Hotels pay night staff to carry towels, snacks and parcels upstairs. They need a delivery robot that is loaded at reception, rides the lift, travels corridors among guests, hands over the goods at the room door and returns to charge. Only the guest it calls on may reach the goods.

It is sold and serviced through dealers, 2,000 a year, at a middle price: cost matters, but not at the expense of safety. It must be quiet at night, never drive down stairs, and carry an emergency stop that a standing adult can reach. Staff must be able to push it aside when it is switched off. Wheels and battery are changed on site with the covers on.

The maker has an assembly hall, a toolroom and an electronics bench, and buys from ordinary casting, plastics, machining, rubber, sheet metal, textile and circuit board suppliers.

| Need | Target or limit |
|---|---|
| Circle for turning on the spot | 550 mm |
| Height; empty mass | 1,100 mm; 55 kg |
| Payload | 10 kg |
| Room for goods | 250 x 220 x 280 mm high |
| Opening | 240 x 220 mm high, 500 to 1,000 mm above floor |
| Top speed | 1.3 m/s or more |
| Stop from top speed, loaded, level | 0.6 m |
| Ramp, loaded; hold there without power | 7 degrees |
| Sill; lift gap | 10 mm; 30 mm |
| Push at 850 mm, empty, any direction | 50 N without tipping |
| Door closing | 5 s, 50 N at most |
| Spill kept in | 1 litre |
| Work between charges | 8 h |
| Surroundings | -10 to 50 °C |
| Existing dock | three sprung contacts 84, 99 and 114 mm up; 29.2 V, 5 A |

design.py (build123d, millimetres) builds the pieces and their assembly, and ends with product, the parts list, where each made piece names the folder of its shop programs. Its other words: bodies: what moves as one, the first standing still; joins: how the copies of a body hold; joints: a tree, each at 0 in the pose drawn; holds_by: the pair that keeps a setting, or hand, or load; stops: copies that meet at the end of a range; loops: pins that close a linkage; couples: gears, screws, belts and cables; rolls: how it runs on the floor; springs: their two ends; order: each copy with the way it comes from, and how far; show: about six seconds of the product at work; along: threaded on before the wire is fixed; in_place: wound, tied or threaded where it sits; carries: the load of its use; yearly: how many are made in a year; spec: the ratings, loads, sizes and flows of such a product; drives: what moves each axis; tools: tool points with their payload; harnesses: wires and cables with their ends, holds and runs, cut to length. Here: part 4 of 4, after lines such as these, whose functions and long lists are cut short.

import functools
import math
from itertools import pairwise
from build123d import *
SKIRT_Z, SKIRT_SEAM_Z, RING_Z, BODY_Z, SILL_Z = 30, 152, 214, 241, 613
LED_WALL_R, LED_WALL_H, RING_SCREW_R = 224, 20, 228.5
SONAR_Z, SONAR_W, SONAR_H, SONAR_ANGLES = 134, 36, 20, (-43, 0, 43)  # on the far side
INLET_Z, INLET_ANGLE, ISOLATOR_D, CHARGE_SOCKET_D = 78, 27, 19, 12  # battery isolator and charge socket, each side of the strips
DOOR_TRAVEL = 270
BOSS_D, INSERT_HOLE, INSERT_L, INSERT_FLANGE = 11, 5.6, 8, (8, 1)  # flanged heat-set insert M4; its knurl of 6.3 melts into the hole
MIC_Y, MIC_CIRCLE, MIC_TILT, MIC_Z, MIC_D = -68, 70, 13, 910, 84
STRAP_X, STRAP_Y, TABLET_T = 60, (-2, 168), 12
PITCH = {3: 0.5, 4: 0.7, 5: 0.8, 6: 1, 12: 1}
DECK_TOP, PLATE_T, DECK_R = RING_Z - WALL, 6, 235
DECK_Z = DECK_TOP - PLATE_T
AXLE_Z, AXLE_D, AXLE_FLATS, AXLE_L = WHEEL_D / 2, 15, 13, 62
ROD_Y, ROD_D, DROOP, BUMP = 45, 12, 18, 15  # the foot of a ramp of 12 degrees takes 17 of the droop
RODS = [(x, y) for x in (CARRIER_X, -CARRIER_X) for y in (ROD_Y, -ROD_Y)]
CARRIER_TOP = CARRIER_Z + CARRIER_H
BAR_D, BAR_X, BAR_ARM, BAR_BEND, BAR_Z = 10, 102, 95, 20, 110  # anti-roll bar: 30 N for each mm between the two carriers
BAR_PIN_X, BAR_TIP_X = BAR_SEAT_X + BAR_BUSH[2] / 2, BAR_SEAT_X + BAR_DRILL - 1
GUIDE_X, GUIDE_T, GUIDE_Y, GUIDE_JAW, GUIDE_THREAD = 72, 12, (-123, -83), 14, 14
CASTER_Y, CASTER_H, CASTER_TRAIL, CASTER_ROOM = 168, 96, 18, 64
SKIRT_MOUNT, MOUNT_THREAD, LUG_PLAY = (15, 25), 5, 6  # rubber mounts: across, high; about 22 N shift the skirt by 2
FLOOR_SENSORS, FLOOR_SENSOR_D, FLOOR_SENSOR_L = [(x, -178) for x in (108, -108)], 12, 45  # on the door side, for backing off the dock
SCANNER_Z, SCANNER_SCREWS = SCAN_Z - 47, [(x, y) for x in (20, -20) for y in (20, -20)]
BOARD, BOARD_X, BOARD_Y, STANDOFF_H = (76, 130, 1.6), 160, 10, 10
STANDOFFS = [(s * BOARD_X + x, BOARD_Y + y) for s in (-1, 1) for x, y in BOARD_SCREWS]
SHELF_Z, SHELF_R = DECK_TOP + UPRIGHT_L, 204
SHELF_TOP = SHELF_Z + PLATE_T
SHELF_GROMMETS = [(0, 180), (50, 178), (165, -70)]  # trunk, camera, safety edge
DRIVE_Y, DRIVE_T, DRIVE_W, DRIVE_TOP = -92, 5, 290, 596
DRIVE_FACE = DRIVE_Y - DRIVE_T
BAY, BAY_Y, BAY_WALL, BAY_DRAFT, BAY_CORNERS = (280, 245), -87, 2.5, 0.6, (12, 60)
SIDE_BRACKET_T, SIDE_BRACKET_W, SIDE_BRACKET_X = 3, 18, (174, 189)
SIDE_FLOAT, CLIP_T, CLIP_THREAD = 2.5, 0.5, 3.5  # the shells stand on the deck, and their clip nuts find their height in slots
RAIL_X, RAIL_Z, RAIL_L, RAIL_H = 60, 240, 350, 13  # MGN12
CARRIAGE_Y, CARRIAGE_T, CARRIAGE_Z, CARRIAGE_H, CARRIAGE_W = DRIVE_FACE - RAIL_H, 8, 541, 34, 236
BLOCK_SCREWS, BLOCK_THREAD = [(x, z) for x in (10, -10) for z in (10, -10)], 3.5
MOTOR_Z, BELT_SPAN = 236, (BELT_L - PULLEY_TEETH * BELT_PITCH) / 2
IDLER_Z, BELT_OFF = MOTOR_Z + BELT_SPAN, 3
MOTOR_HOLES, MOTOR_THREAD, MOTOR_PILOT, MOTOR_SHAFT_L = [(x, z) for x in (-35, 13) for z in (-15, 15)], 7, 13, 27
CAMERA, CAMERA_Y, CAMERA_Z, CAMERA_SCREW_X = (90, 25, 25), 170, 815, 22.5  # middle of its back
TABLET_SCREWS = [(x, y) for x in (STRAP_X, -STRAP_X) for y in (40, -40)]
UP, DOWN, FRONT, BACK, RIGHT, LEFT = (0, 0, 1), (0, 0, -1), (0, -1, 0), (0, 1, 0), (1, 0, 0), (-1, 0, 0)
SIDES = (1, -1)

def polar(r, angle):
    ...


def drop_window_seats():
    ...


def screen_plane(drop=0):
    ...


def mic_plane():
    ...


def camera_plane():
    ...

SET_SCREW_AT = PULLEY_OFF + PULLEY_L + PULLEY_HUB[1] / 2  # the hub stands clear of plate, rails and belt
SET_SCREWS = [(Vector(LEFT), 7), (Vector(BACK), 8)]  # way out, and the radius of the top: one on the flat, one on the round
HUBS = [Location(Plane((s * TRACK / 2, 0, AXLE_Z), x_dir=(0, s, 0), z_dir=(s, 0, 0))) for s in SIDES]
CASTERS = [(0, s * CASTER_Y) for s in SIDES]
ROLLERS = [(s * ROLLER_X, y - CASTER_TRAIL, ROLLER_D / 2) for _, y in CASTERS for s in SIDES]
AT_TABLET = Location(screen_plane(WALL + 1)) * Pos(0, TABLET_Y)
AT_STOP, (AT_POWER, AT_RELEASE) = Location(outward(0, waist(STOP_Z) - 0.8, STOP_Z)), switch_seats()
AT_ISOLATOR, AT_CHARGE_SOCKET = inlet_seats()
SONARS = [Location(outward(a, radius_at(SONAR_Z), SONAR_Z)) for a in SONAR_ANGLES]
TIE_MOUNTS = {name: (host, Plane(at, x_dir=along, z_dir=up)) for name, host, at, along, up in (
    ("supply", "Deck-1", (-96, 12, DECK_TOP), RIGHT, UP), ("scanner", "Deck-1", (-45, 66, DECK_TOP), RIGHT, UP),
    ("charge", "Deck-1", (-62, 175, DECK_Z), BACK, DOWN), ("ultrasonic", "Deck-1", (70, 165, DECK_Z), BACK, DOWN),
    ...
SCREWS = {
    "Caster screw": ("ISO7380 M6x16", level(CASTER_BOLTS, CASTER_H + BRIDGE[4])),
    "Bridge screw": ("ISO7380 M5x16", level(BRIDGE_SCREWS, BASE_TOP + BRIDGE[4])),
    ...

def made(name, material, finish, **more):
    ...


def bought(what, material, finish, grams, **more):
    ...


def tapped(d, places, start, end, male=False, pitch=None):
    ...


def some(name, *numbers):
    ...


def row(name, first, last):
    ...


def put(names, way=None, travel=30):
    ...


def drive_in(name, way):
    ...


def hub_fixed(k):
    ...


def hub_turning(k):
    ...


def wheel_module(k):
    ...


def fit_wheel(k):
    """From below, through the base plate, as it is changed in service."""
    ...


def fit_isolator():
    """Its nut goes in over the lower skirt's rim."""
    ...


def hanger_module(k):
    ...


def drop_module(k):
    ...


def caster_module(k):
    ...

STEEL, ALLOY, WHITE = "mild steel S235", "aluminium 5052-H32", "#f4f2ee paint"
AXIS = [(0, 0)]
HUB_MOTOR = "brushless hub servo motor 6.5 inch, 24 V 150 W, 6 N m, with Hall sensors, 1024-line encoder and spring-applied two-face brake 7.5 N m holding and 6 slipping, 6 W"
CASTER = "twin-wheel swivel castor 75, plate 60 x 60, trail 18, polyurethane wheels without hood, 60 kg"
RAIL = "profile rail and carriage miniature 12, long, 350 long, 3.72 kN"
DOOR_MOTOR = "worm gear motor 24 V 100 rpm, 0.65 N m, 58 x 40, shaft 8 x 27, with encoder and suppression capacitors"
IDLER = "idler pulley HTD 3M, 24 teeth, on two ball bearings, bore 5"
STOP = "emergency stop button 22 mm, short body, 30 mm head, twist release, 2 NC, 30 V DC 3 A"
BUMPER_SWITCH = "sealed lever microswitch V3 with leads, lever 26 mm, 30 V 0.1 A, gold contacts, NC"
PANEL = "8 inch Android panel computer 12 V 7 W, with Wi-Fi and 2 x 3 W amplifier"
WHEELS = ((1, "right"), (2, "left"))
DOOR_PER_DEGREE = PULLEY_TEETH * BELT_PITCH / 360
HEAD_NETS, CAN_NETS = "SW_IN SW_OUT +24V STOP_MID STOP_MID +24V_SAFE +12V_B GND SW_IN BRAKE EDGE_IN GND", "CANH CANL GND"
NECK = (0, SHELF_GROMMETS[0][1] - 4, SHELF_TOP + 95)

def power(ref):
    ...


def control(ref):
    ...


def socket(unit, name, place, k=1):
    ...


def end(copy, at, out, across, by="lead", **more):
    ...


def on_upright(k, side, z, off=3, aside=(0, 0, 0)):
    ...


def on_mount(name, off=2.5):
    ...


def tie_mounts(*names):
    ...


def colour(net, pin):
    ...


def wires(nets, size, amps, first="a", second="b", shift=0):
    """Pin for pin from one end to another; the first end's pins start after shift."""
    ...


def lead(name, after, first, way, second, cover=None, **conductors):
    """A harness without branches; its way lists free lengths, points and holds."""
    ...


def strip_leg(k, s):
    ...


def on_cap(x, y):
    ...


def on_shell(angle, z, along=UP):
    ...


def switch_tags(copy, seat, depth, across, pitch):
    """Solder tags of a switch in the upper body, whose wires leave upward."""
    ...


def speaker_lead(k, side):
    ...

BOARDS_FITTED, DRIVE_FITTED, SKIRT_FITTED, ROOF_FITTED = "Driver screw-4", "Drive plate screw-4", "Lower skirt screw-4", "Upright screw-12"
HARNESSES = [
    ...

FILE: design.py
    {"name": "Charge lead", "after": SKIRT_FITTED,
     "ends": {"a": power("J3"), **{f"strip {k}": strip_leg(k, -1) for k in (1, 2, 3)}},
     "holds": {"deck": on_mount("charge"), "upright": on_upright(4, BACK, 238, aside=(5, 0, 0))},
     "runs": [*[[f"strip {k}", 160 - 10 * k, (-35 - 6 * k, 207, 135), "deck"] for k in (1, 2, 3)], ["deck", 102, (-65, 116, 204), "upright", 145, (-85, 112, 268), "a"]],
     "wires": [[net, f"a.{k}", f"strip {k}.1", f"AWG18 {colour(net, k)}", amps] for k, net, amps in ((1, "CHG", 5), (2, "DOCK", 0.01), (3, "GND", 5))]},
    {"name": "Ultrasonic loom", "after": SKIRT_FITTED,
     "ends": {"a": {**control("J6"), "fitted_in_place": True}, **{f"sensor {k}": socket("Ultrasonic sensor", "signal", place, k) for k, place in enumerate(SONARS, 1)}},
     "holds": {"far": on_mount("far sensor", 1.5), "deck": on_mount("ultrasonic"), "upright": on_upright(3, BACK, 255)},
     "runs": [["sensor 1", 130, (110, 180, 175), "deck"], ["sensor 2", 130, (35, 205, 170), "deck"], {"via": ["sensor 3", 160, (-110, 175, 160), "far", 120, "deck"], "cover": "twisted"},
              {"via": ["deck", 110, (70, 116, 204), "upright", 140, (120, 80, 280), "a"], "cover": "braid"}],
     "wires": [w for k in (1, 2, 3) for w in wires(f"+5V TRIG ECHO{k} GND", "AWG26", 0.02, "a", f"sensor {k}", 4 * k - 4)]},
    lead("Light lead", "LED strip-1", end("LED strip-1", (*polar(LED_WALL_R + 0.8, 8), RING_Z + 18), UP, BACK, pitch=1.5), [70, (208, 31, 256)], control("J5"),
         wires=wires("+5V LED_OUT GND", "AWG24", 1)),
    lead("Trunk", ROOF_FITTED, power("J7"),
         [220, (-160, 15, 305), on_upright(4, LEFT, 355, 3.5), 117, on_upright(4, LEFT, 470, 3.5), 148, (-74, 112, 512), on_mount("shelf", 3.5), 100, (*SHELF_GROMMETS[0], SHELF_Z), on_mount("trunk", 3.5), 47],
         {"by": "Micro-Fit 2x6", "at": NECK, "out": DOWN, "row": RIGHT, "mates": "Head loom.neck"}, "braid", wires=wires(HEAD_NETS, "AWG22", 1.5)),
    {"name": "Head loom", "after": "Switch nut-2",  # its loop behind the liner lets the head lift clear, 300, before the neck plug is parted
     "ends": {"neck": {"by": "Micro-Fit 2x6", "at": NECK, "out": UP, "row": RIGHT, "mates": "Trunk.b", "after": "@head"}, "tablet": socket("Tablet", "supply", AT_TABLET),
              "switch": switch_tags("Power switch-1", AT_POWER, 19, 16, 4), "release": switch_tags("Brake release button-1", AT_RELEASE, 19, 16, 4),
              "stop": switch_tags("Emergency stop button body-1", AT_STOP, 20, 15, 3.5),
              "brow": end("Brow safety edge-1", (-134, -125, 880.5), (-0.8, 0.6, 0), UP, pitch=1.3)},
     "holds": {"low": on_shell(21, 722), "high": on_shell(24, 875), "temple": on_cap(-156, -70), "crown": on_cap(-168, 20)},
     "runs": [{"via": ["neck", 380, (4, 182, 715), (-14, 184, 738), (-32, 184, 715), (-34, 182, 645), (-53, 182, 622), (-71, 185, 648), "low", 156, "high"], "cover": "braid"},
              ["high", 65, (-68, 178, 900), "switch"], ["high", 125, (-45, 180, 910), "stop"], ["high", 185, (-50, 172, 914), (20, 176, 916), "release"],
              ["high", 115, (-62, 155, 908), "tablet"], ["brow", 70, (-150, -112, 884), "temple", 98, "crown", 210, (-150, 95, 916), (-98, 150, 914), (-82, 175, 900), "high"]],
     "wires": (wires("SW_IN SW_OUT", "AWG22", 2.3, "neck", "switch") + wires("+24V STOP_MID STOP_MID +24V_SAFE", "AWG22", 1.1, "neck", "stop", 2)
               + wires("+12V_B GND", "AWG22", 0.6, "neck", "tablet", 6) + wires("SW_IN BRAKE", "AWG22", 0.5, "neck", "release", 8)
               + wires("EDGE_IN GND", "AWG26", 0.01, "neck", "brow", 10))},
    *[speaker_lead(k, side) for k, side in WHEELS],
    lead("Microphone lead", "Speaker screw-4", end("Microphone array-1", mic_plane().from_local_coords((0, MIC_D / 2, -3)), mic_plane().y_dir, RIGHT, pitch=1.3), [85, (0, 15, 912)],
         socket("Tablet", "microphones", AT_TABLET), "twisted", wires=wires("+5V_USB USB_N USB_P GND", "AWG28", 0.2)),
]

product = {
    "name": "Hotel delivery robot",
    "yearly": 2000,
    "pieces": {
        **made("Lower skirt", "ABS", WHITE), **made("Upper skirt", "ABS", WHITE), **made("Ring seat", "ABS", "#f4f2ee plastic"),
        **made("Light ring", "PC", "#b4fff0 plastic"),
        **made("Lower body", "ABS", WHITE), **made("Upper body", "ABS", WHITE), **made("Shield", "ABS", WHITE),
        **made("Shield insert", "ABS", "#ebe8e6 plastic"), **made("Bib", "ABS", "black plastic"),
        **made("Camera window", "PC", "#1c2230 plastic"), **made("Drop window", "acrylic", "#1c2230 plastic"),  # infrared-clear grades
        **made("Scanner scoop", "ABS", "#f4f2ee plastic"), **made("Side strip", "ABS", "black plastic"),
        **made("Door", "PC", "#071d4d plastic"), **made("Cap", "PC-ABS", "#3b3736 paint"), **made("Liner", "ABS", "light grey plastic"), **made("Door cheek", "ABS", "black plastic"),
        **made("Base plate", STEEL, "black paint"), **made("Deck", STEEL, "zinc steel"), **made("Shelf", ALLOY, "aluminium"),
        **made("Top plate", ALLOY, "aluminium"), **made("Drive plate", ALLOY, "aluminium"), **made("Door carrier", STEEL, "zinc steel"),
        **made("Axle clamp", STEEL, "zinc steel"), **made("Caster bridge", STEEL, "zinc steel"), **made("Battery tray", STEEL, "zinc steel"),
        **made("Plug cover", STEEL, "zinc steel"), **made("Drop bracket", STEEL, "zinc steel"),
        **made("Scanner stand", STEEL, "zinc steel"), **made("Camera bracket", STEEL, "zinc steel"), **made("Side bracket", STEEL, "zinc steel"),
        **made("Tablet strap", STEEL, "zinc steel"), **made("Skirt hanger", STEEL, "zinc steel"), **made("Charging strip", "brass C260", "nickel"),
        **made("Post", "free-cutting steel 11SMnPb30", "zinc steel"), **made("Guide rod", "hardened shaft steel", "ground steel"),
        **made("Anti-roll bar", "alloy steel 42CrMo4", "blackened steel"), **made("Bar guide", "acetal (POM)", "black plastic"), **made("Door back", ALLOY, "aluminium"),
        **made("Wheel carrier", "aluminium 6061-T6", "aluminium"), **made("Upright", "aluminium 6063-T6", "aluminium"),
        **made("Suspension spring", "spring steel", "blackened steel"), **made("Belt clamp", "PA12", "dark grey plastic"),
        **made("Battery pad", "foam", "black foam"), **made("Screen gasket", "foam", "black foam"),
        **made("Power board", "FR4", "green plastic"), **made("Control board", "FR4", "green plastic"),
        "Hub motor stator": bought(HUB_MOTOR, "steel", "steel", 1560), "Hub motor encoder": bought(HUB_MOTOR, "FR4", "green plastic", 20),
        "Hub motor rotor": bought(HUB_MOTOR, "steel", "black paint", 720), "Hub magnets": bought(HUB_MOTOR, "steel", "nickel", 180),
        "Hub cover": bought(HUB_MOTOR, "aluminium", "black paint", 140), "Hub bearing": bought(HUB_MOTOR, "steel", "steel", 30),
        "Tyre": bought(HUB_MOTOR, "rubber", "black rubber", 430),
        "Hub brake": bought(HUB_MOTOR, "steel", "zinc steel", 280), "Hub brake disc": bought(HUB_MOTOR, "steel", "steel", 32),
        "Bush": bought("linear ball bush 12 x 21 x 30, standard, 410 N", "bearing steel", "ground steel", 32),
        "Bar bush": bought("wrapped composite bush 10 x 12 x 15", "mild steel strip with sintered bronze and PTFE lining", "tin-plated steel", 4),
        "Bump ring": bought("rubber buffer washer 11.5 x 24 x 6", "rubber", "black rubber", 2.5),
        "Bump sleeve": bought("rubber buffer sleeve 11.5 x 24 x 58, 90 Shore A", "rubber", "black rubber", 25),
        "Caster mount": bought(CASTER, "steel", "zinc steel", 170),
        "Caster fork": bought(CASTER, "zinc alloy", "black paint", 190), "Caster roller": bought(CASTER, "polyurethane", "dark grey plastic", 65),
        "Skirt mount": bought("rubber buffer mount 15 x 25 M4, two tapped holes", "rubber", "black rubber", 9,
                              threads=tapped(4, AXIS, 0, MOUNT_THREAD) + tapped(4, AXIS, SKIRT_MOUNT[1], SKIRT_MOUNT[1] - MOUNT_THREAD)),
        "Bumper switch": bought(BUMPER_SWITCH, "PBT", "black plastic", 9),
        "Bumper switch lever": bought(BUMPER_SWITCH, "stainless steel", "stainless steel", 0.4, flexible=True),
        "Bumper switch nut": bought("serrated hexagon flange nut M3", "steel", "zinc steel", 0.8, threads=tapped(3, AXIS, 0, 4)),
        "Drop sensor": bought("infrared time-of-flight distance sensor 12 x 20 x 32, range 1.5 m, taught switch point, NPN, 24 V", "PBT", "black plastic", 25),
        "Battery isolator": bought("round rocker switch 19 mm with guard collar, 32 V DC 20 A, two 6.3 tabs", "PA6", "black plastic", 10, threads=tapped(ISOLATOR_D, AXIS, 0, -14, True, 1)),
        "Charge socket": bought("panel barrel socket 5.5 x 2.5, M12 x 1, 36 V 8 A", "brass", "nickel", 9, threads=tapped(CHARGE_SOCKET_D, AXIS, 0, -12, True)),
        "Charge socket nut": bought("knurled panel ring M12 x 1", "brass", "nickel", 4, threads=tapped(CHARGE_SOCKET_D, AXIS, 0, -5)),
        "Floor sensor": bought("infrared floor sensor M12 x 1, background suppression at 80 mm, NPN, 24 V", "brass", "nickel", 22,
                               threads=tapped(FLOOR_SENSOR_D, AXIS, 0, FLOOR_SENSOR_L - 8, True)),
        "Floor sensor nut": bought("thin hexagon nut M12 x 1, 17 across flats", "brass", "nickel", 5, threads=tapped(FLOOR_SENSOR_D, AXIS, 0, 4)),
        "Safety edge": bought("clip-on pressure-sensitive safety edge, 284 long, 8k2 end resistor, closes to under 400 ohm at 10 N", "rubber EPDM", "black rubber", 55),
        "Brow safety edge": bought("self-adhesive miniature pressure-sensitive safety edge 5 x 4, 340 long, 8k2 end resistor, closes to under 400 ohm at 10 N", "rubber EPDM", "black rubber", 10),
        "Door wiper": bought("self-adhesive felt strip 10 x 4.5, 285 long", "felt", "black felt", 3),
        "Shield felt": bought("self-adhesive felt strip 10 x 2, 290 long", "felt", "black felt", 1),
        "Battery": bought("LiFePO4 battery pack 25.6 V 20 Ah with BMS protection that blocks charging below freezing, thermistor and coulomb counter on CAN", "plastic", "blue plastic", 5400),
        "Servo driver": bought("two-channel brushless servo driver 24 V, 15 A a channel, CAN", "aluminium", "black paint", 430),
        "Computer": bought("fanless computer 12 V 15 W, two Ethernet ports, USB 3, CAN", "aluminium", "dark grey paint", 950),
        "Router": bought("Wi-Fi and 4G router 12 V 4 W, aerials inside", "plastic", "grey plastic", 210),
        "Laser scanner": bought("2D laser scanner 270 degrees, 10 m, 12 V 3.6 W, Ethernet", "plastic", "black plastic", 130, threads=tapped(3, SCANNER_SCREWS, 0, 6)),
        "Depth camera": bought("infrared stereo depth camera 90 x 25 x 25, USB 3", "aluminium", "aluminium", 75, threads=tapped(3, [(s * CAMERA_SCREW_X, 0) for s in SIDES], 0, 4)),
        "Ultrasonic sensor": bought("ultrasonic range sensor 5 V in an oval push-in sleeve", "plastic", "dark grey plastic", 15),
        "LED strip": bought("addressable RGB LED strip 5 V 5 W, 10 wide, 1.4 m, self-adhesive", "silicone", "#7fffe6 plastic", 40),
        "Door rail": bought(RAIL, "steel", "steel", 225),
        "Rail block": bought(RAIL, "steel", "steel", 54, threads=tapped(3, BLOCK_SCREWS, RAIL_H, RAIL_H - BLOCK_THREAD)),
        "Door motor": bought(DOOR_MOTOR, "zinc alloy", "zinc alloy", 400, threads=tapped(4, MOTOR_HOLES, 0, -MOTOR_THREAD)),
        "Door motor shaft": bought(DOOR_MOTOR, "steel", "steel", 21),
        "Drive pulley": bought("flanged pulley HTD 3M-24 for a 9 mm belt, bore 8, hub tapped for two set screws", "aluminium", "aluminium", 14,
                               threads=[{"male": False, "d": 4, "pitch": PITCH[4], "from": [8 * way.X, 8 * way.Y, SET_SCREW_AT], "to": [3.4 * way.X, 3.4 * way.Y, SET_SCREW_AT]} for way, _ in SET_SCREWS]),
        "Idler sleeve": bought(IDLER, "steel", "steel", 6), "Idler pulley": bought(IDLER, "aluminium", "aluminium", 14),
        "Door belt": bought("timing belt HTD 3M, 9 wide, endless, 750 long, 250 teeth", "rubber", "black rubber", 17, flexible=True),
        "Door buffer": bought("rubber buffer sleeve 9.5 x 16 x 19", "rubber", "black rubber", 3),
        "Stop post": bought("aluminium round spacer M5 x 15, plain, outside 10", "aluminium", "aluminium", 3),
        "End switch": bought("flat inductive proximity sensor 30 x 18 x 10, 5 mm, NPN, 24 V", "plastic", "yellow plastic", 12),
        "Emergency stop button body": bought(STOP, "PA6", "yellow plastic", 22, threads=tapped(22, AXIS, 0, -14, True, 1)),
        "Emergency stop button head": bought(STOP, "PA6", "red plastic", 9),
        "Stop nut": bought("knurled panel ring M22 x 1", "PA6", "black plastic", 2, threads=tapped(22, AXIS, 0, -5, False, 1)),
        "Power switch": bought("latching push switch 19 mm, 36 V 5 A", "stainless steel", "stainless steel", 18, threads=tapped(19, AXIS, 0, -14, True, 1)),
        "Brake release button": bought("momentary push switch 19 mm, 36 V 5 A", "stainless steel", "stainless steel", 18, threads=tapped(19, AXIS, 0, -14, True, 1)),
        "Switch nut": bought("knurled panel ring M19 x 1", "brass", "nickel", 8, threads=tapped(19, AXIS, 0, -5, False, 1)),
        "Tablet": bought(PANEL, "plastic", "black plastic", 340, threads=tapped(3, TABLET_SCREWS, -TABLET_T, 6 - TABLET_T)),
        "Tablet screen": bought(PANEL, "glass", "#b9c6f5 plastic", 70),
        "Speaker": bought("boxed speaker 4 ohm 3 W, 90 x 28", "plastic", "black plastic", 40),
        "Microphone array": bought("round microphone array, 7 microphones, USB", "FR4", "green plastic", 25),
        "Grommet": bought("push-in rubber grommet for a 28 mm hole, 22 bore, 6 mm panel", "rubber", "black rubber", 3),
        "Tie mount": bought("self-adhesive cable tie mount 19 x 19", "PA6", "white plastic", 1),
        "Standoff": bought("hexagon standoff M3 x 10, male and female, stud 6", "brass", "brass", 2, threads=tapped(3, AXIS, 0, -PLATE_T, True) + tapped(3, AXIS, STANDOFF_H, STANDOFF_H - 6)),
        "Slot nut": bought("slot nut for profile 20, slot 6, M4, with spring ball", "steel", "zinc steel", 2, threads=tapped(4, AXIS, 0.5, 5.4)),
        "Clip nut": bought("spring steel U clip nut M3 for 3 mm sheet, reach 9", "spring steel", "zinc steel", 1.5,
                           threads=tapped(3, AXIS, -CLIP_T - SIDE_BRACKET_T, -CLIP_T - SIDE_BRACKET_T - CLIP_THREAD)),
        "Insert": bought("flanged knurled heat-set insert M4 x 8 for a 5.6 hole", "brass", "brass", 1.2, threads=tapped(4, AXIS, 0, INSERT_L)),
        "Liner washer": bought("bonded sealing washer M4, 10 x 1.5, stainless steel with EPDM", "stainless steel", "stainless steel", 0.6),
        "Caster nut": {"bought": "ISO7040 M6"}, "Gearbox washer": {"bought": "ISO7089 M4"}, "Skirt washer": {"bought": "ISO7089 M4"},
        **{name: {"bought": size if "TAPPING" in size or name == "Caster screw" else f"{size} with nylon locking patch"} for name, (size, _) in SCREWS.items()},
    },
    "bodies": {
        "chassis": ["Base plate-1"],
        **{f"{side} carrier": [f"Wheel carrier-{k}", f"Axle clamp-{k}", f"Bar bush-{k}", *hub_fixed(k), *row("Axle clamp screw", 4 * k - 3, 4 * k), *some("Bush", 2 * k - 1, 2 * k, 2 * k + 3, 2 * k + 4)] for k, side in WHEELS},
        **{f"{side} wheel": hub_turning(k) for k, side in WHEELS},
        "anti-roll bar": ["Anti-roll bar-1"],
        **{f"fork {k}": [f"Caster fork-{k}"] for k in (1, 2)},
        **{f"roller {k}": [f"Caster roller-{k}"] for k in (1, 2, 3, 4)},
        "door": ["Door-1", "Door back-1", "Door carrier-1", "Belt clamp-1", *row("Rail block", 1, 2), *row("Insert", 1, 4), *row("Door screw", 1, 2), *row("Door foot screw", 1, 2),
                 *row("Belt clamp screw", 1, 2), *row("Block screw", 1, 8)],
        "drive pulley": ["Door motor shaft-1", "Drive pulley-1", *row("Pulley set screw", 1, 2)],
        "idler": ["Idler pulley-1"],
        "stop button": ["Emergency stop button head-1"],
    },
    "joins": [
        *[[f"Bush-{k + 1}", f"Wheel carrier-{k % 4 // 2 + 1}", "glue"] for k in range(8)],  # retaining compound
        *[[f"Bar bush-{k}", f"Wheel carrier-{k}", "press"] for k in (1, 2)],
        *[[f"{name}-{k}", f"Guide rod-{k}", "press"] for name in ("Bump ring", "Bump sleeve") for k in (1, 2, 3, 4)],
        *[[f"Clip nut-{k + 1}", f"Side bracket-{k // 3 + 1}", "clamp"] for k in range(6)],
        *[[f"Insert-{k + 1}", "Door-1" if k < 4 else "Cap-1", "press"] for k in range(8)],  # knurled and melted in
        *[[f"Door buffer-{k}", f"Stop post-{k}", "press"] for k in (1, 2)],
        *[[f"Charging strip-{k}", "Lower skirt-1", "glue"] for k in (1, 2, 3)],
        *[[f"Ultrasonic sensor-{k}", "Lower skirt-1", "glue"] for k in (1, 2, 3)],  # bedded in silicone
        *[[f"Side strip-{k}", shell, "glue"] for k in (1, 2) for shell in ("Lower body-1", "Upper body-1")],  # adhesive tape, peeled off to reach the side screws
        *[[*tie_mounts(name), host, "glue"] for name, (host, _) in TIE_MOUNTS.items()],
        *[[f"Drop window-{k}", "Upper skirt-1", "glue"] for k in (1, 2)], *[[f"Door cheek-{k}", "Liner-1", "glue"] for k in (1, 2)],
        ["Upper skirt-1", "Lower skirt-1", "glue"], ["Brow safety edge-1", "Cap-1", "glue"],
        ["LED strip-1", "Ring seat-1", "glue"], ["Shield-1", "Lower body-1", "glue"], ["Shield insert-1", "Shield-1", "glue"],
        ["Bib-1", "Upper body-1", "glue"], ["Camera window-1", "Upper body-1", "glue"],
        ["Door wiper-1", "Liner-1", "glue"], ["Shield felt-1", "Shield-1", "glue"], ["Safety edge-1", "Top plate-1", "glue"],
        ["Microphone array-1", "Cap-1", "glue"],
        ["Tablet screen-1", "Tablet-1", "glue"], ["Screen gasket-1", "Tablet screen-1", "glue"], ["Battery pad-1", "Battery-1", "glue"],
    ],
    "joints": [
        *[{"name": f"{side} suspension", "type": "slide", "on": "chassis", "moves": f"{side} carrier", "at": [*RODS[2 * k - 2], AXLE_Z], "axis": UP,
           "range": [-DROOP, BUMP], "holds_by": "load"} for k, side in WHEELS],
        {"name": "anti-roll bar", "type": "hinge", "on": "right carrier", "moves": "anti-roll bar", "at": [BAR_PIN_X, 0, BAR_Z], "axis": RIGHT,
         "range": [math.degrees(math.asin(rise / BAR_ARM)) for rise in (-DROOP, BUMP)], "holds_by": "load"},
        *[{"name": f"{side} wheel", "type": "hinge", "on": f"{side} carrier", "moves": f"{side} wheel", "at": list(HUBS[k - 1].position), "axis": LEFT} for k, side in WHEELS],
        *[{"name": f"caster swivel {k}", "type": "hinge", "on": "chassis", "moves": f"fork {k}", "at": [x, y, CASTER_H - 20], "axis": UP} for k, (x, y) in enumerate(CASTERS, 1)],
        *[{"name": f"caster roll {k}", "type": "hinge", "on": f"fork {(k + 1) // 2}", "moves": f"roller {k}", "at": p, "axis": LEFT} for k, p in enumerate(ROLLERS, 1)],
        {"name": "door", "type": "slide", "on": "chassis", "moves": "door", "at": [RAIL_X, DRIVE_FACE - 5, CARRIAGE_Z], "axis": DOWN, "range": [0, DOOR_TRAVEL]},
        {"name": "door pulley", "type": "hinge", "on": "chassis", "moves": "drive pulley", "at": [0, DRIVE_Y, MOTOR_Z], "axis": BACK},
        {"name": "door idler", "type": "hinge", "on": "chassis", "moves": "idler", "at": [0, DRIVE_FACE, IDLER_Z], "axis": BACK},
        {"name": "stop button", "type": "slide", "on": "chassis", "moves": "stop button", "at": list(AT_STOP.position), "axis": FRONT, "range": [0, 4],
         "holds_by": ["Emergency stop button body-1", "Emergency stop button head-1"]},
    ],
    "loops": [
        {"between": ["anti-roll bar", "left carrier"], "at": [-BAR_PIN_X, 0, BAR_Z], "axis": RIGHT},
        {"between": ["chassis", "anti-roll bar"], "type": "slot", "at": [GUIDE_X, -BAR_ARM, BAR_Z], "axis": RIGHT, "along": BACK},
    ],
    "stops": [
        *[{"joint": f"{side} suspension", "at": at, "between": [f"Wheel carrier-{k}", f"{name}-{2 * k}"]} for k, side in WHEELS for at, name in ((-DROOP, "Bump ring"), (BUMP, "Bump sleeve"))],
        {"joint": "door", "at": 0, "between": ["Door carrier-1", "Door buffer-1"]},
        {"joint": "door", "at": DOOR_TRAVEL, "between": ["Door carrier-1", "Door buffer-2"]},
    ],
    "springs": [{"copy": f"Suspension spring-{k}", "from": ["chassis", [x, y, DECK_Z]], "to": ["right carrier" if x > 0 else "left carrier", [x, y, CARRIER_TOP]]} for k, (x, y) in enumerate(RODS, 1)],

    "couples": [
        {"follows": "door pulley", "drive": "door", "ratio": 1 / DOOR_PER_DEGREE, "between": ["Drive pulley-1", "Belt clamp-1"], "belt": "Door belt-1"},  # the pulley drives, and the clamp grips one run
        {"follows": "door idler", "drive": "door pulley", "between": ["Idler pulley-1", "Drive pulley-1"], "belt": "Door belt-1"},
    ],
    "rolls": {"along": BACK, "wheels": [[f"{side} wheel", f"Tyre-{k}"] for k, side in WHEELS] + [[f"caster roll {k}", f"Caster roller-{k}"] for k in (1, 2, 3, 4)]},
    "drives": [
        *[{"joint": f"{side} wheel", "by": [f"Hub motor stator-{k}", f"Hub motor rotor-{k}"], "rated": 6, "peak": 15, "speed": 1044, "brake": True} for k, side in WHEELS],
        {"joint": "door", "by": ["Door motor-1", "Door motor shaft-1"], "rated": 40, "peak": 55, "speed": 100},  # the peak is the bridge's current limit; the worm holds the door
    ],
    "tools": [{"on": "Liner-1", "at": [0, BAY_Y + BAY[1] / 2, SHELF_TOP + BAY_WALL], "payload_kg": 10}],
    "carries": [{"on": ["Liner-1"], "newtons": 100}],
    "spec": {"size": [500, 500, 970], "grams": 53000, "volts": 25.6, "run_hours": 8, "celsius": [-10, 50]},
    "harnesses": HARNESSES,
    "order": [
        put("Base plate-1"),
        caster_module(1), put("@caster 1", UP, 80), caster_module(2), put("@caster 2", UP, 80), drive_in("Bridge screw", UP),
        put(row("Post", 1, 4), UP, 50), put(row("Base screw", 1, 4), DOWN, 50),
        put(row("Floor sensor", 1, 2), UP, 70), put(row("Floor sensor nut", 1, 2), UP, 60),
        *[step for k in (1, 2, 3, 4) for step in (hanger_module(k), put(f"@hanger {k}", UP, 180))], drive_in("Hanger screw", UP),
        wheel_module(1), wheel_module(2),
        {"group": "running gear", "steps": [put("Anti-roll bar-1"), put("@wheel module 1", RIGHT, 40), put("@wheel module 2", LEFT, 40), put(row("Bar guide", 1, 2), FRONT)]},
        put("@running gear", UP, 220), put(row("Base screw", 5, 8), DOWN, 50), drive_in("Guide screw", DOWN), put(row("Suspension spring", 1, 4), UP, 120),
        put(tie_mounts("right wheel", "left wheel"), UP), put(tie_mounts("battery"), LEFT), drop_module(1), drop_module(2),
        {"group": "deck", "steps": [put("Deck-1"), put(row("Grommet", 1, 5), UP), put(row("Upright", 1, 4), UP), put(row("Upright screw", 1, 4), DOWN),
                                    put(tie_mounts("supply", "scanner"), UP), put(tie_mounts("charge", "ultrasonic", "bumper", "far sensor", "rear right", "rear left"), DOWN),
                                    put(tie_mounts("rear lead"), RIGHT), put("@drop sensor 1", DOWN), put("@drop sensor 2", DOWN), drive_in("Drop bracket screw", DOWN)]},
        put("@deck", UP, 50), drive_in("Deck screw", UP), *fit_wheel(1), *fit_wheel(2),
        put(row("Standoff", 1, len(STANDOFFS)), UP), put(["Power board-1", "Control board-1", "Servo driver-1"], UP, 350), drive_in("Board screw", UP), drive_in("Driver screw", UP),
        {"group": "scanner", "steps": [put("Scanner stand-1"), put("Laser scanner-1", UP), drive_in("Scanner screw", DOWN)]},
        put("@scanner", UP, 350), drive_in("Stand screw", UP),
        {"group": "door drive", "steps": [
            put("Drive plate-1"), *[put([f"Door rail-{k}", f"Rail block-{k}"], FRONT) for k in (1, 2)], drive_in("Rail screw", FRONT),
            put(["Door motor-1", "Door motor shaft-1"], BACK, 40), put(row("Gearbox washer", 1, 3), FRONT),
            drive_in("Gearbox screw", FRONT), put("Drive pulley-1", FRONT), put("Pulley set screw-1", LEFT, 15), put("Pulley set screw-2", UP, 15),
            put(["Idler sleeve-1", "Idler pulley-1"], FRONT), drive_in("Idler screw", FRONT),
            {"put": ["Door belt-1"], "in_place": "wound"},  # looped over both pulleys with the motor at the top of its slots; a 4 kg weight on the motor then gives 20 N a run
            put(row("Stop post", 1, 2), FRONT), put(row("Stop screw", 1, 2), FRONT, 40),
            put(row("Door buffer", 1, 2) + row("End switch", 1, 2), FRONT), drive_in("End switch screw", FRONT),
            put(["Computer-1", "Router-1"], BACK, 50), drive_in("Case screw", BACK), put(tie_mounts("link left", "link right", "motor left", "motor right"), BACK)]},
        put(some("Slot nut", 1, 3, 5, 6), UP, 330), put(some("Slot nut", 2, 4), UP, 60), put("@door drive", UP, 400), drive_in("Drive plate screw", FRONT),
        {"group": "skirt", "steps": [put("Lower skirt-1"), put(row("Charging strip", 1, 3), BACK),
                                     *[put(f"Ultrasonic sensor-{k}", (*polar(1, a - 90), 0)) for k, a in enumerate(SONAR_ANGLES, 1)],
                                     put("Charge socket-1", AT_CHARGE_SOCKET.z_axis.direction), put("Charge socket nut-1", -AT_CHARGE_SOCKET.z_axis.direction)]},
        put("@skirt", DOWN, 170), *fit_isolator(), put(row("Skirt washer", 1, 4), DOWN), drive_in("Lower skirt screw", DOWN),
        {"group": "upper skirt", "steps": [put("Upper skirt-1"), *[put(f"Drop window-{k}", seat.z_axis.direction) for k, seat in enumerate(drop_window_seats(), 1)]]},
        put("@upper skirt", UP, 470), put("Ring seat-1", UP, 400), drive_in("Ring seat screw", UP), put("LED strip-1", UP, 400),
        {"group": "shelf", "steps": [put("Shelf-1"), put(row("Grommet", 6, 8), UP), put(tie_mounts("shelf", "camera shelf"), DOWN), put(row("Side bracket", 1, 2), UP), drive_in("Side bracket screw", UP),
                                     put(row("Clip nut", 1, 3), BACK), put(row("Clip nut", 4, 6), FRONT), put(row("Upright", 5, 8), UP), put(row("Upright screw", 5, 8), DOWN)]},
        put("@shelf", UP, 80), drive_in("Shelf screw", UP),
        {"group": "liner", "steps": [put("Liner-1"), put("Door cheek-1", RIGHT), put("Door cheek-2", LEFT)]},
        put("@liner", UP, 350), put(row("Liner washer", 1, 4), UP), drive_in("Liner screw", UP), put(tie_mounts("trunk", "camera high", "camera low"), BACK), put("Door wiper-1", FRONT),
        {"group": "camera", "steps": [put("Camera bracket-1"), put("Depth camera-1", camera_plane().z_dir), drive_in("Camera screw", -camera_plane().z_dir)]},
        {"group": "roof", "steps": [put("Top plate-1"), put("Safety edge-1", FRONT), put("@camera", BACK, 60), drive_in("Camera bracket screw", DOWN)]},
        put("@roof", UP, 100), put(row("Upright screw", 9, 12), UP),
        {"group": "door", "steps": [put("Door-1"), put(row("Insert", 1, 4), BACK), put("Door back-1", BACK, 40), drive_in("Door screw", BACK), drive_in("Door foot screw", BACK),
                                    put("Door carrier-1", BACK), put("Belt clamp-1", BACK), drive_in("Belt clamp screw", FRONT)]},
        put("@door", FRONT, 170), drive_in("Block screw", FRONT),
        put("Light ring-1", UP, 700),
        {"group": "shield", "steps": [put("Shield-1"), put("Shield insert-1", FRONT, 60), put("Shield felt-1", BACK, 70)]},
        {"group": "lower shell", "steps": [put("Lower body-1"), put("@shield", BACK, 60)]},
        put("@lower shell", UP, 680), put("Side screw-1", RIGHT, 50), put("Side screw-4", LEFT, 50), put("Scanner scoop-1", BACK, 240),
        put(row("Scoop screw", 1, 2), BACK, 140),
        {"group": "screen", "steps": [put(["Tablet-1", "Tablet screen-1"]), put("Screen gasket-1", UP), put(row("Tablet strap", 1, 2), DOWN),
                                      drive_in("Tablet screw", -screen_plane().z_dir)]},
        {"group": "head", "steps": [
            put("Cap-1"), put(row("Insert", 5, 8), DOWN), put("Brow safety edge-1", DOWN, 110), put("@screen", DOWN, 170),
            drive_in("Strap screw", DOWN), put(row("Speaker", 1, 2) + ["Microphone array-1"], DOWN, 130), drive_in("Speaker screw", DOWN),
            put("Upper body-1", DOWN, 150), drive_in("Cap screw", DOWN), put(["Bib-1", "Camera window-1"], BACK, 80),
            put(["Emergency stop button body-1", "Emergency stop button head-1"], BACK, 40), put("Stop nut-1", FRONT, 40),
            *[step for k, (name, seat) in enumerate((("Power switch-1", AT_POWER), ("Brake release button-1", AT_RELEASE)), 1)
              for step in (put(name, seat.z_axis.direction, 40), put(f"Switch nut-{k}", -seat.z_axis.direction, 40))]]},
        put("@head", UP, 300), put(some("Side screw", 2, 3), RIGHT, 50), put(some("Side screw", 5, 6), LEFT, 50),
        put("Side strip-1", RIGHT, 50), put("Side strip-2", LEFT, 50),
        {"group": "battery", "steps": [put("Battery-1"), put("Battery pad-1", UP)]},  # last in and first out: all other work is done dead
        put("@battery", DOWN, 210), put("Battery tray-1", DOWN, 40), drive_in("Tray screw", DOWN), put("Plug cover-1", DOWN, 40), drive_in("Cover screw", DOWN),
    ],
    "show": [
        {"light": True, "seconds": 0.4}, {"move": {"roll": 500}, "seconds": 1.4},
        {"move": {"door": DOOR_TRAVEL}, "seconds": 2.7}, {"move": {"door": 0}, "seconds": 2.7},
        {"move": {"roll": 900}, "seconds": 1.2},
    ],
}
